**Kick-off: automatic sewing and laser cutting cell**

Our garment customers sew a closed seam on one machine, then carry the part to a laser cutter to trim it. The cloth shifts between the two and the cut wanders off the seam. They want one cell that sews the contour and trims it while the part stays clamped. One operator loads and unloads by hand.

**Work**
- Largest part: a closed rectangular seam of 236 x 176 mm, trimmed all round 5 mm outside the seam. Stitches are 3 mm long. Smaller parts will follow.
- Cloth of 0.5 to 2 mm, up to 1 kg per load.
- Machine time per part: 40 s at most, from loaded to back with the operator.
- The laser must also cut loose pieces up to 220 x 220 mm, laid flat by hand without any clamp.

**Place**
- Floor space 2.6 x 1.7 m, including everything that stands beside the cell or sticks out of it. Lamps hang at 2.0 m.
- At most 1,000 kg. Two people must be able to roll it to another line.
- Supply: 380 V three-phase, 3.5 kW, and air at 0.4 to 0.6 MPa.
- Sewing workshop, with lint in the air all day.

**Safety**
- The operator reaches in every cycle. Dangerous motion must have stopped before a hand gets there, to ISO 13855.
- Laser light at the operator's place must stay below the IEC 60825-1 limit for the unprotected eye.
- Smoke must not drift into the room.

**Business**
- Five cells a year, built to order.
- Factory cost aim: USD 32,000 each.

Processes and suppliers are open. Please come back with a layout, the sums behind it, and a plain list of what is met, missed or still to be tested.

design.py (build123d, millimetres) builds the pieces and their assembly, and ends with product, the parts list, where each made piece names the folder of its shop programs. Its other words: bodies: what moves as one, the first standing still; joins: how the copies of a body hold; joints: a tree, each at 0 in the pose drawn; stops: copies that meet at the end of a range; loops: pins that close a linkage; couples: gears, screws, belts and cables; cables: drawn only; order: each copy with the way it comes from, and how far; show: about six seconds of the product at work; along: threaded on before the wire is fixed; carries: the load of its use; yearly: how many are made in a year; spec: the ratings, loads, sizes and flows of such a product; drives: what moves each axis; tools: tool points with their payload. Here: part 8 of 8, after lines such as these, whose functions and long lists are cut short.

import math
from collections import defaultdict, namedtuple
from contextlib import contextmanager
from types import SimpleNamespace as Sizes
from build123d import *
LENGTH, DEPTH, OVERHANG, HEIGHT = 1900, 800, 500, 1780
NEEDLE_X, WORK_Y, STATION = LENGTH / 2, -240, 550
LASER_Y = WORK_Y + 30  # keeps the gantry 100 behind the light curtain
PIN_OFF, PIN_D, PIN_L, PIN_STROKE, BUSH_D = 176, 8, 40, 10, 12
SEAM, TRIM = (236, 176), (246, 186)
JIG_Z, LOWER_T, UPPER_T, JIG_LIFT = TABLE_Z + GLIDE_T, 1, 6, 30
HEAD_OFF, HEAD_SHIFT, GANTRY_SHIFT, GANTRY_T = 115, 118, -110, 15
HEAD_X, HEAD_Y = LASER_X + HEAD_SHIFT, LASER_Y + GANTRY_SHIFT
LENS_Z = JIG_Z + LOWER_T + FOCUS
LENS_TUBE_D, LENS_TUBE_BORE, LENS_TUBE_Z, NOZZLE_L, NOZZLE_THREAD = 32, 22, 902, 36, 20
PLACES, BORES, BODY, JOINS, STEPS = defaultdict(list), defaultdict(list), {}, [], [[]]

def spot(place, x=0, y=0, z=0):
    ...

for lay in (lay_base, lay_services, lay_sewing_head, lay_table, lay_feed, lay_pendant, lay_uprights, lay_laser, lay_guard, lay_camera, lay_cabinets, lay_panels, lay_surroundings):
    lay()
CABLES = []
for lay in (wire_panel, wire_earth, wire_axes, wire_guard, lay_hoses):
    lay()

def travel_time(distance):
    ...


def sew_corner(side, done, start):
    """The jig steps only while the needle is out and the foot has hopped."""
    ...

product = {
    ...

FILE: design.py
    # 380 V 3P+N+E, 16 A: inlet, lockable main switch on the right side, two C10 breakers behind the locked doors. Each load hangs on one phase at 220 V.
    #   First breaker, filter with neutral, both contactors, terminals: L1 transfer drive (6 A) and one laser drive (1.6 A); L2 feed drive (2.8 A), the other
    #   laser drive and the laser supply (1.6 A, giving 15 kV and 18 mA to the tube); L3 sewing controller (4.8 A). The drives take three times that for a stop.
    #   Second breaker: 24 V supply, chiller (2.7 A), extractor (1.7 A), ring fan (0.1 A) and filter fan (0.1 A).
    #   Every mains lead has an earth core; base, deck, laser stand, tube cover, guard, front cabinet, both doors and the sewing head have earth wires of their own.
    # 24 V, 6.25 A from the power supply, through three fuses: PLC, safety relay, interlock board, touchscreen, tower, lamps, valves, sensors, camera and scanner, 3.7 A in all.
    # Each servo has a 4 x 0.75 mm2 lead and an encoder lead from its drive; feed and laser X through their chains. The axes lie level and are braked by their motors.
    # The sewing controller feeds its motor, its encoder, the foot motor, the pendant and the bobbin winder, and gives the PLC the needle's angle, by which the jig is stepped.
    # PLC inputs: a junction box with three sensors on each axis, the cylinders' reed switches, jig sensor and camera (by the lead box), pedal, pin button, seven panel buttons, the safety relay's state.
    # Safety relay inputs: three stop buttons, three door switches, light curtain, area scanner, the contactors' feedback, and the eighth panel button as its reset.
    #   Light curtain and scanner: quick stop, then safe torque off of all four drives and the sewing head; laser enable and valve coils off. Mains, encoders and pendant stay on.
    #   The jig's closed-centre valve and check valves and the pin's detented valve keep both where they are. It resets when the field is clear; pedal or start button go on.
    #   Stop buttons and doors: the same, and 0.2 s later both contactors and the dump valve drop, until the reset button is pressed.
    #   The scanner's level field closes the loading station's open top at 1,262, under the curtain's last beam; it asks 296 mm, and the feed arms keep 306.
    #   Kerb and baffles leave a slot of 20 at most under the curtain before needle and laser.
    # The interlock board closes the laser supply's enable only while the safety relay and the chiller's flow switch are both closed; the PLC fires it.
    # Air, 0.4 to 0.6 MPa: rear union, filter regulator with dump valve, then the blow gun and four valves.
    "cables": CABLES,
    "carries": [{"on": ["Table-1"], "newtons": 300}],  # an operator leans on it
    "order": STEPS[0],
    "show": [{"move": {"transfer": STATION}, "seconds": travel_time(STATION)},
             {"move": {"table pin": PIN_STROKE, "jig lift": JIG_LIFT}, "seconds": 0.4},
             {"move": {"table pin": 0, "jig lift": 0}, "seconds": 0.4},
             *sew_corner(1, 0, STATION), *sew_corner(-1, 4, SEAM[0] / 2),
             {"move": {"transfer": -STATION, "feed": LASER_Y - WORK_Y, "laser x": TRIM[0] / 2 - HEAD_SHIFT, "laser y": -TRIM[1] / 2 - GANTRY_SHIFT},
              "seconds": travel_time(STATION - SEAM[0] / 2)},
             *[{"move": {"laser x": i * TRIM[0] / 2 - HEAD_SHIFT, "laser y": j * TRIM[1] / 2 - GANTRY_SHIFT}, "seconds": 0.5, "steady": True}
               for i, j in ((-1, -1), (-1, 1), (1, 1), (1, -1))]],
    "spec": {"grams": 850000, "size": [None, None, HEIGHT], "volts": 380, "watts": 3500,
             "flows": [{"of": "air", "bar": 1, "in": spot(PLACES["Air fitting"][0], z=10), "out": [HEAD_X, HEAD_Y, LENS_Z - NOZZLE_L + 2], "bore": 1.5}]},
}
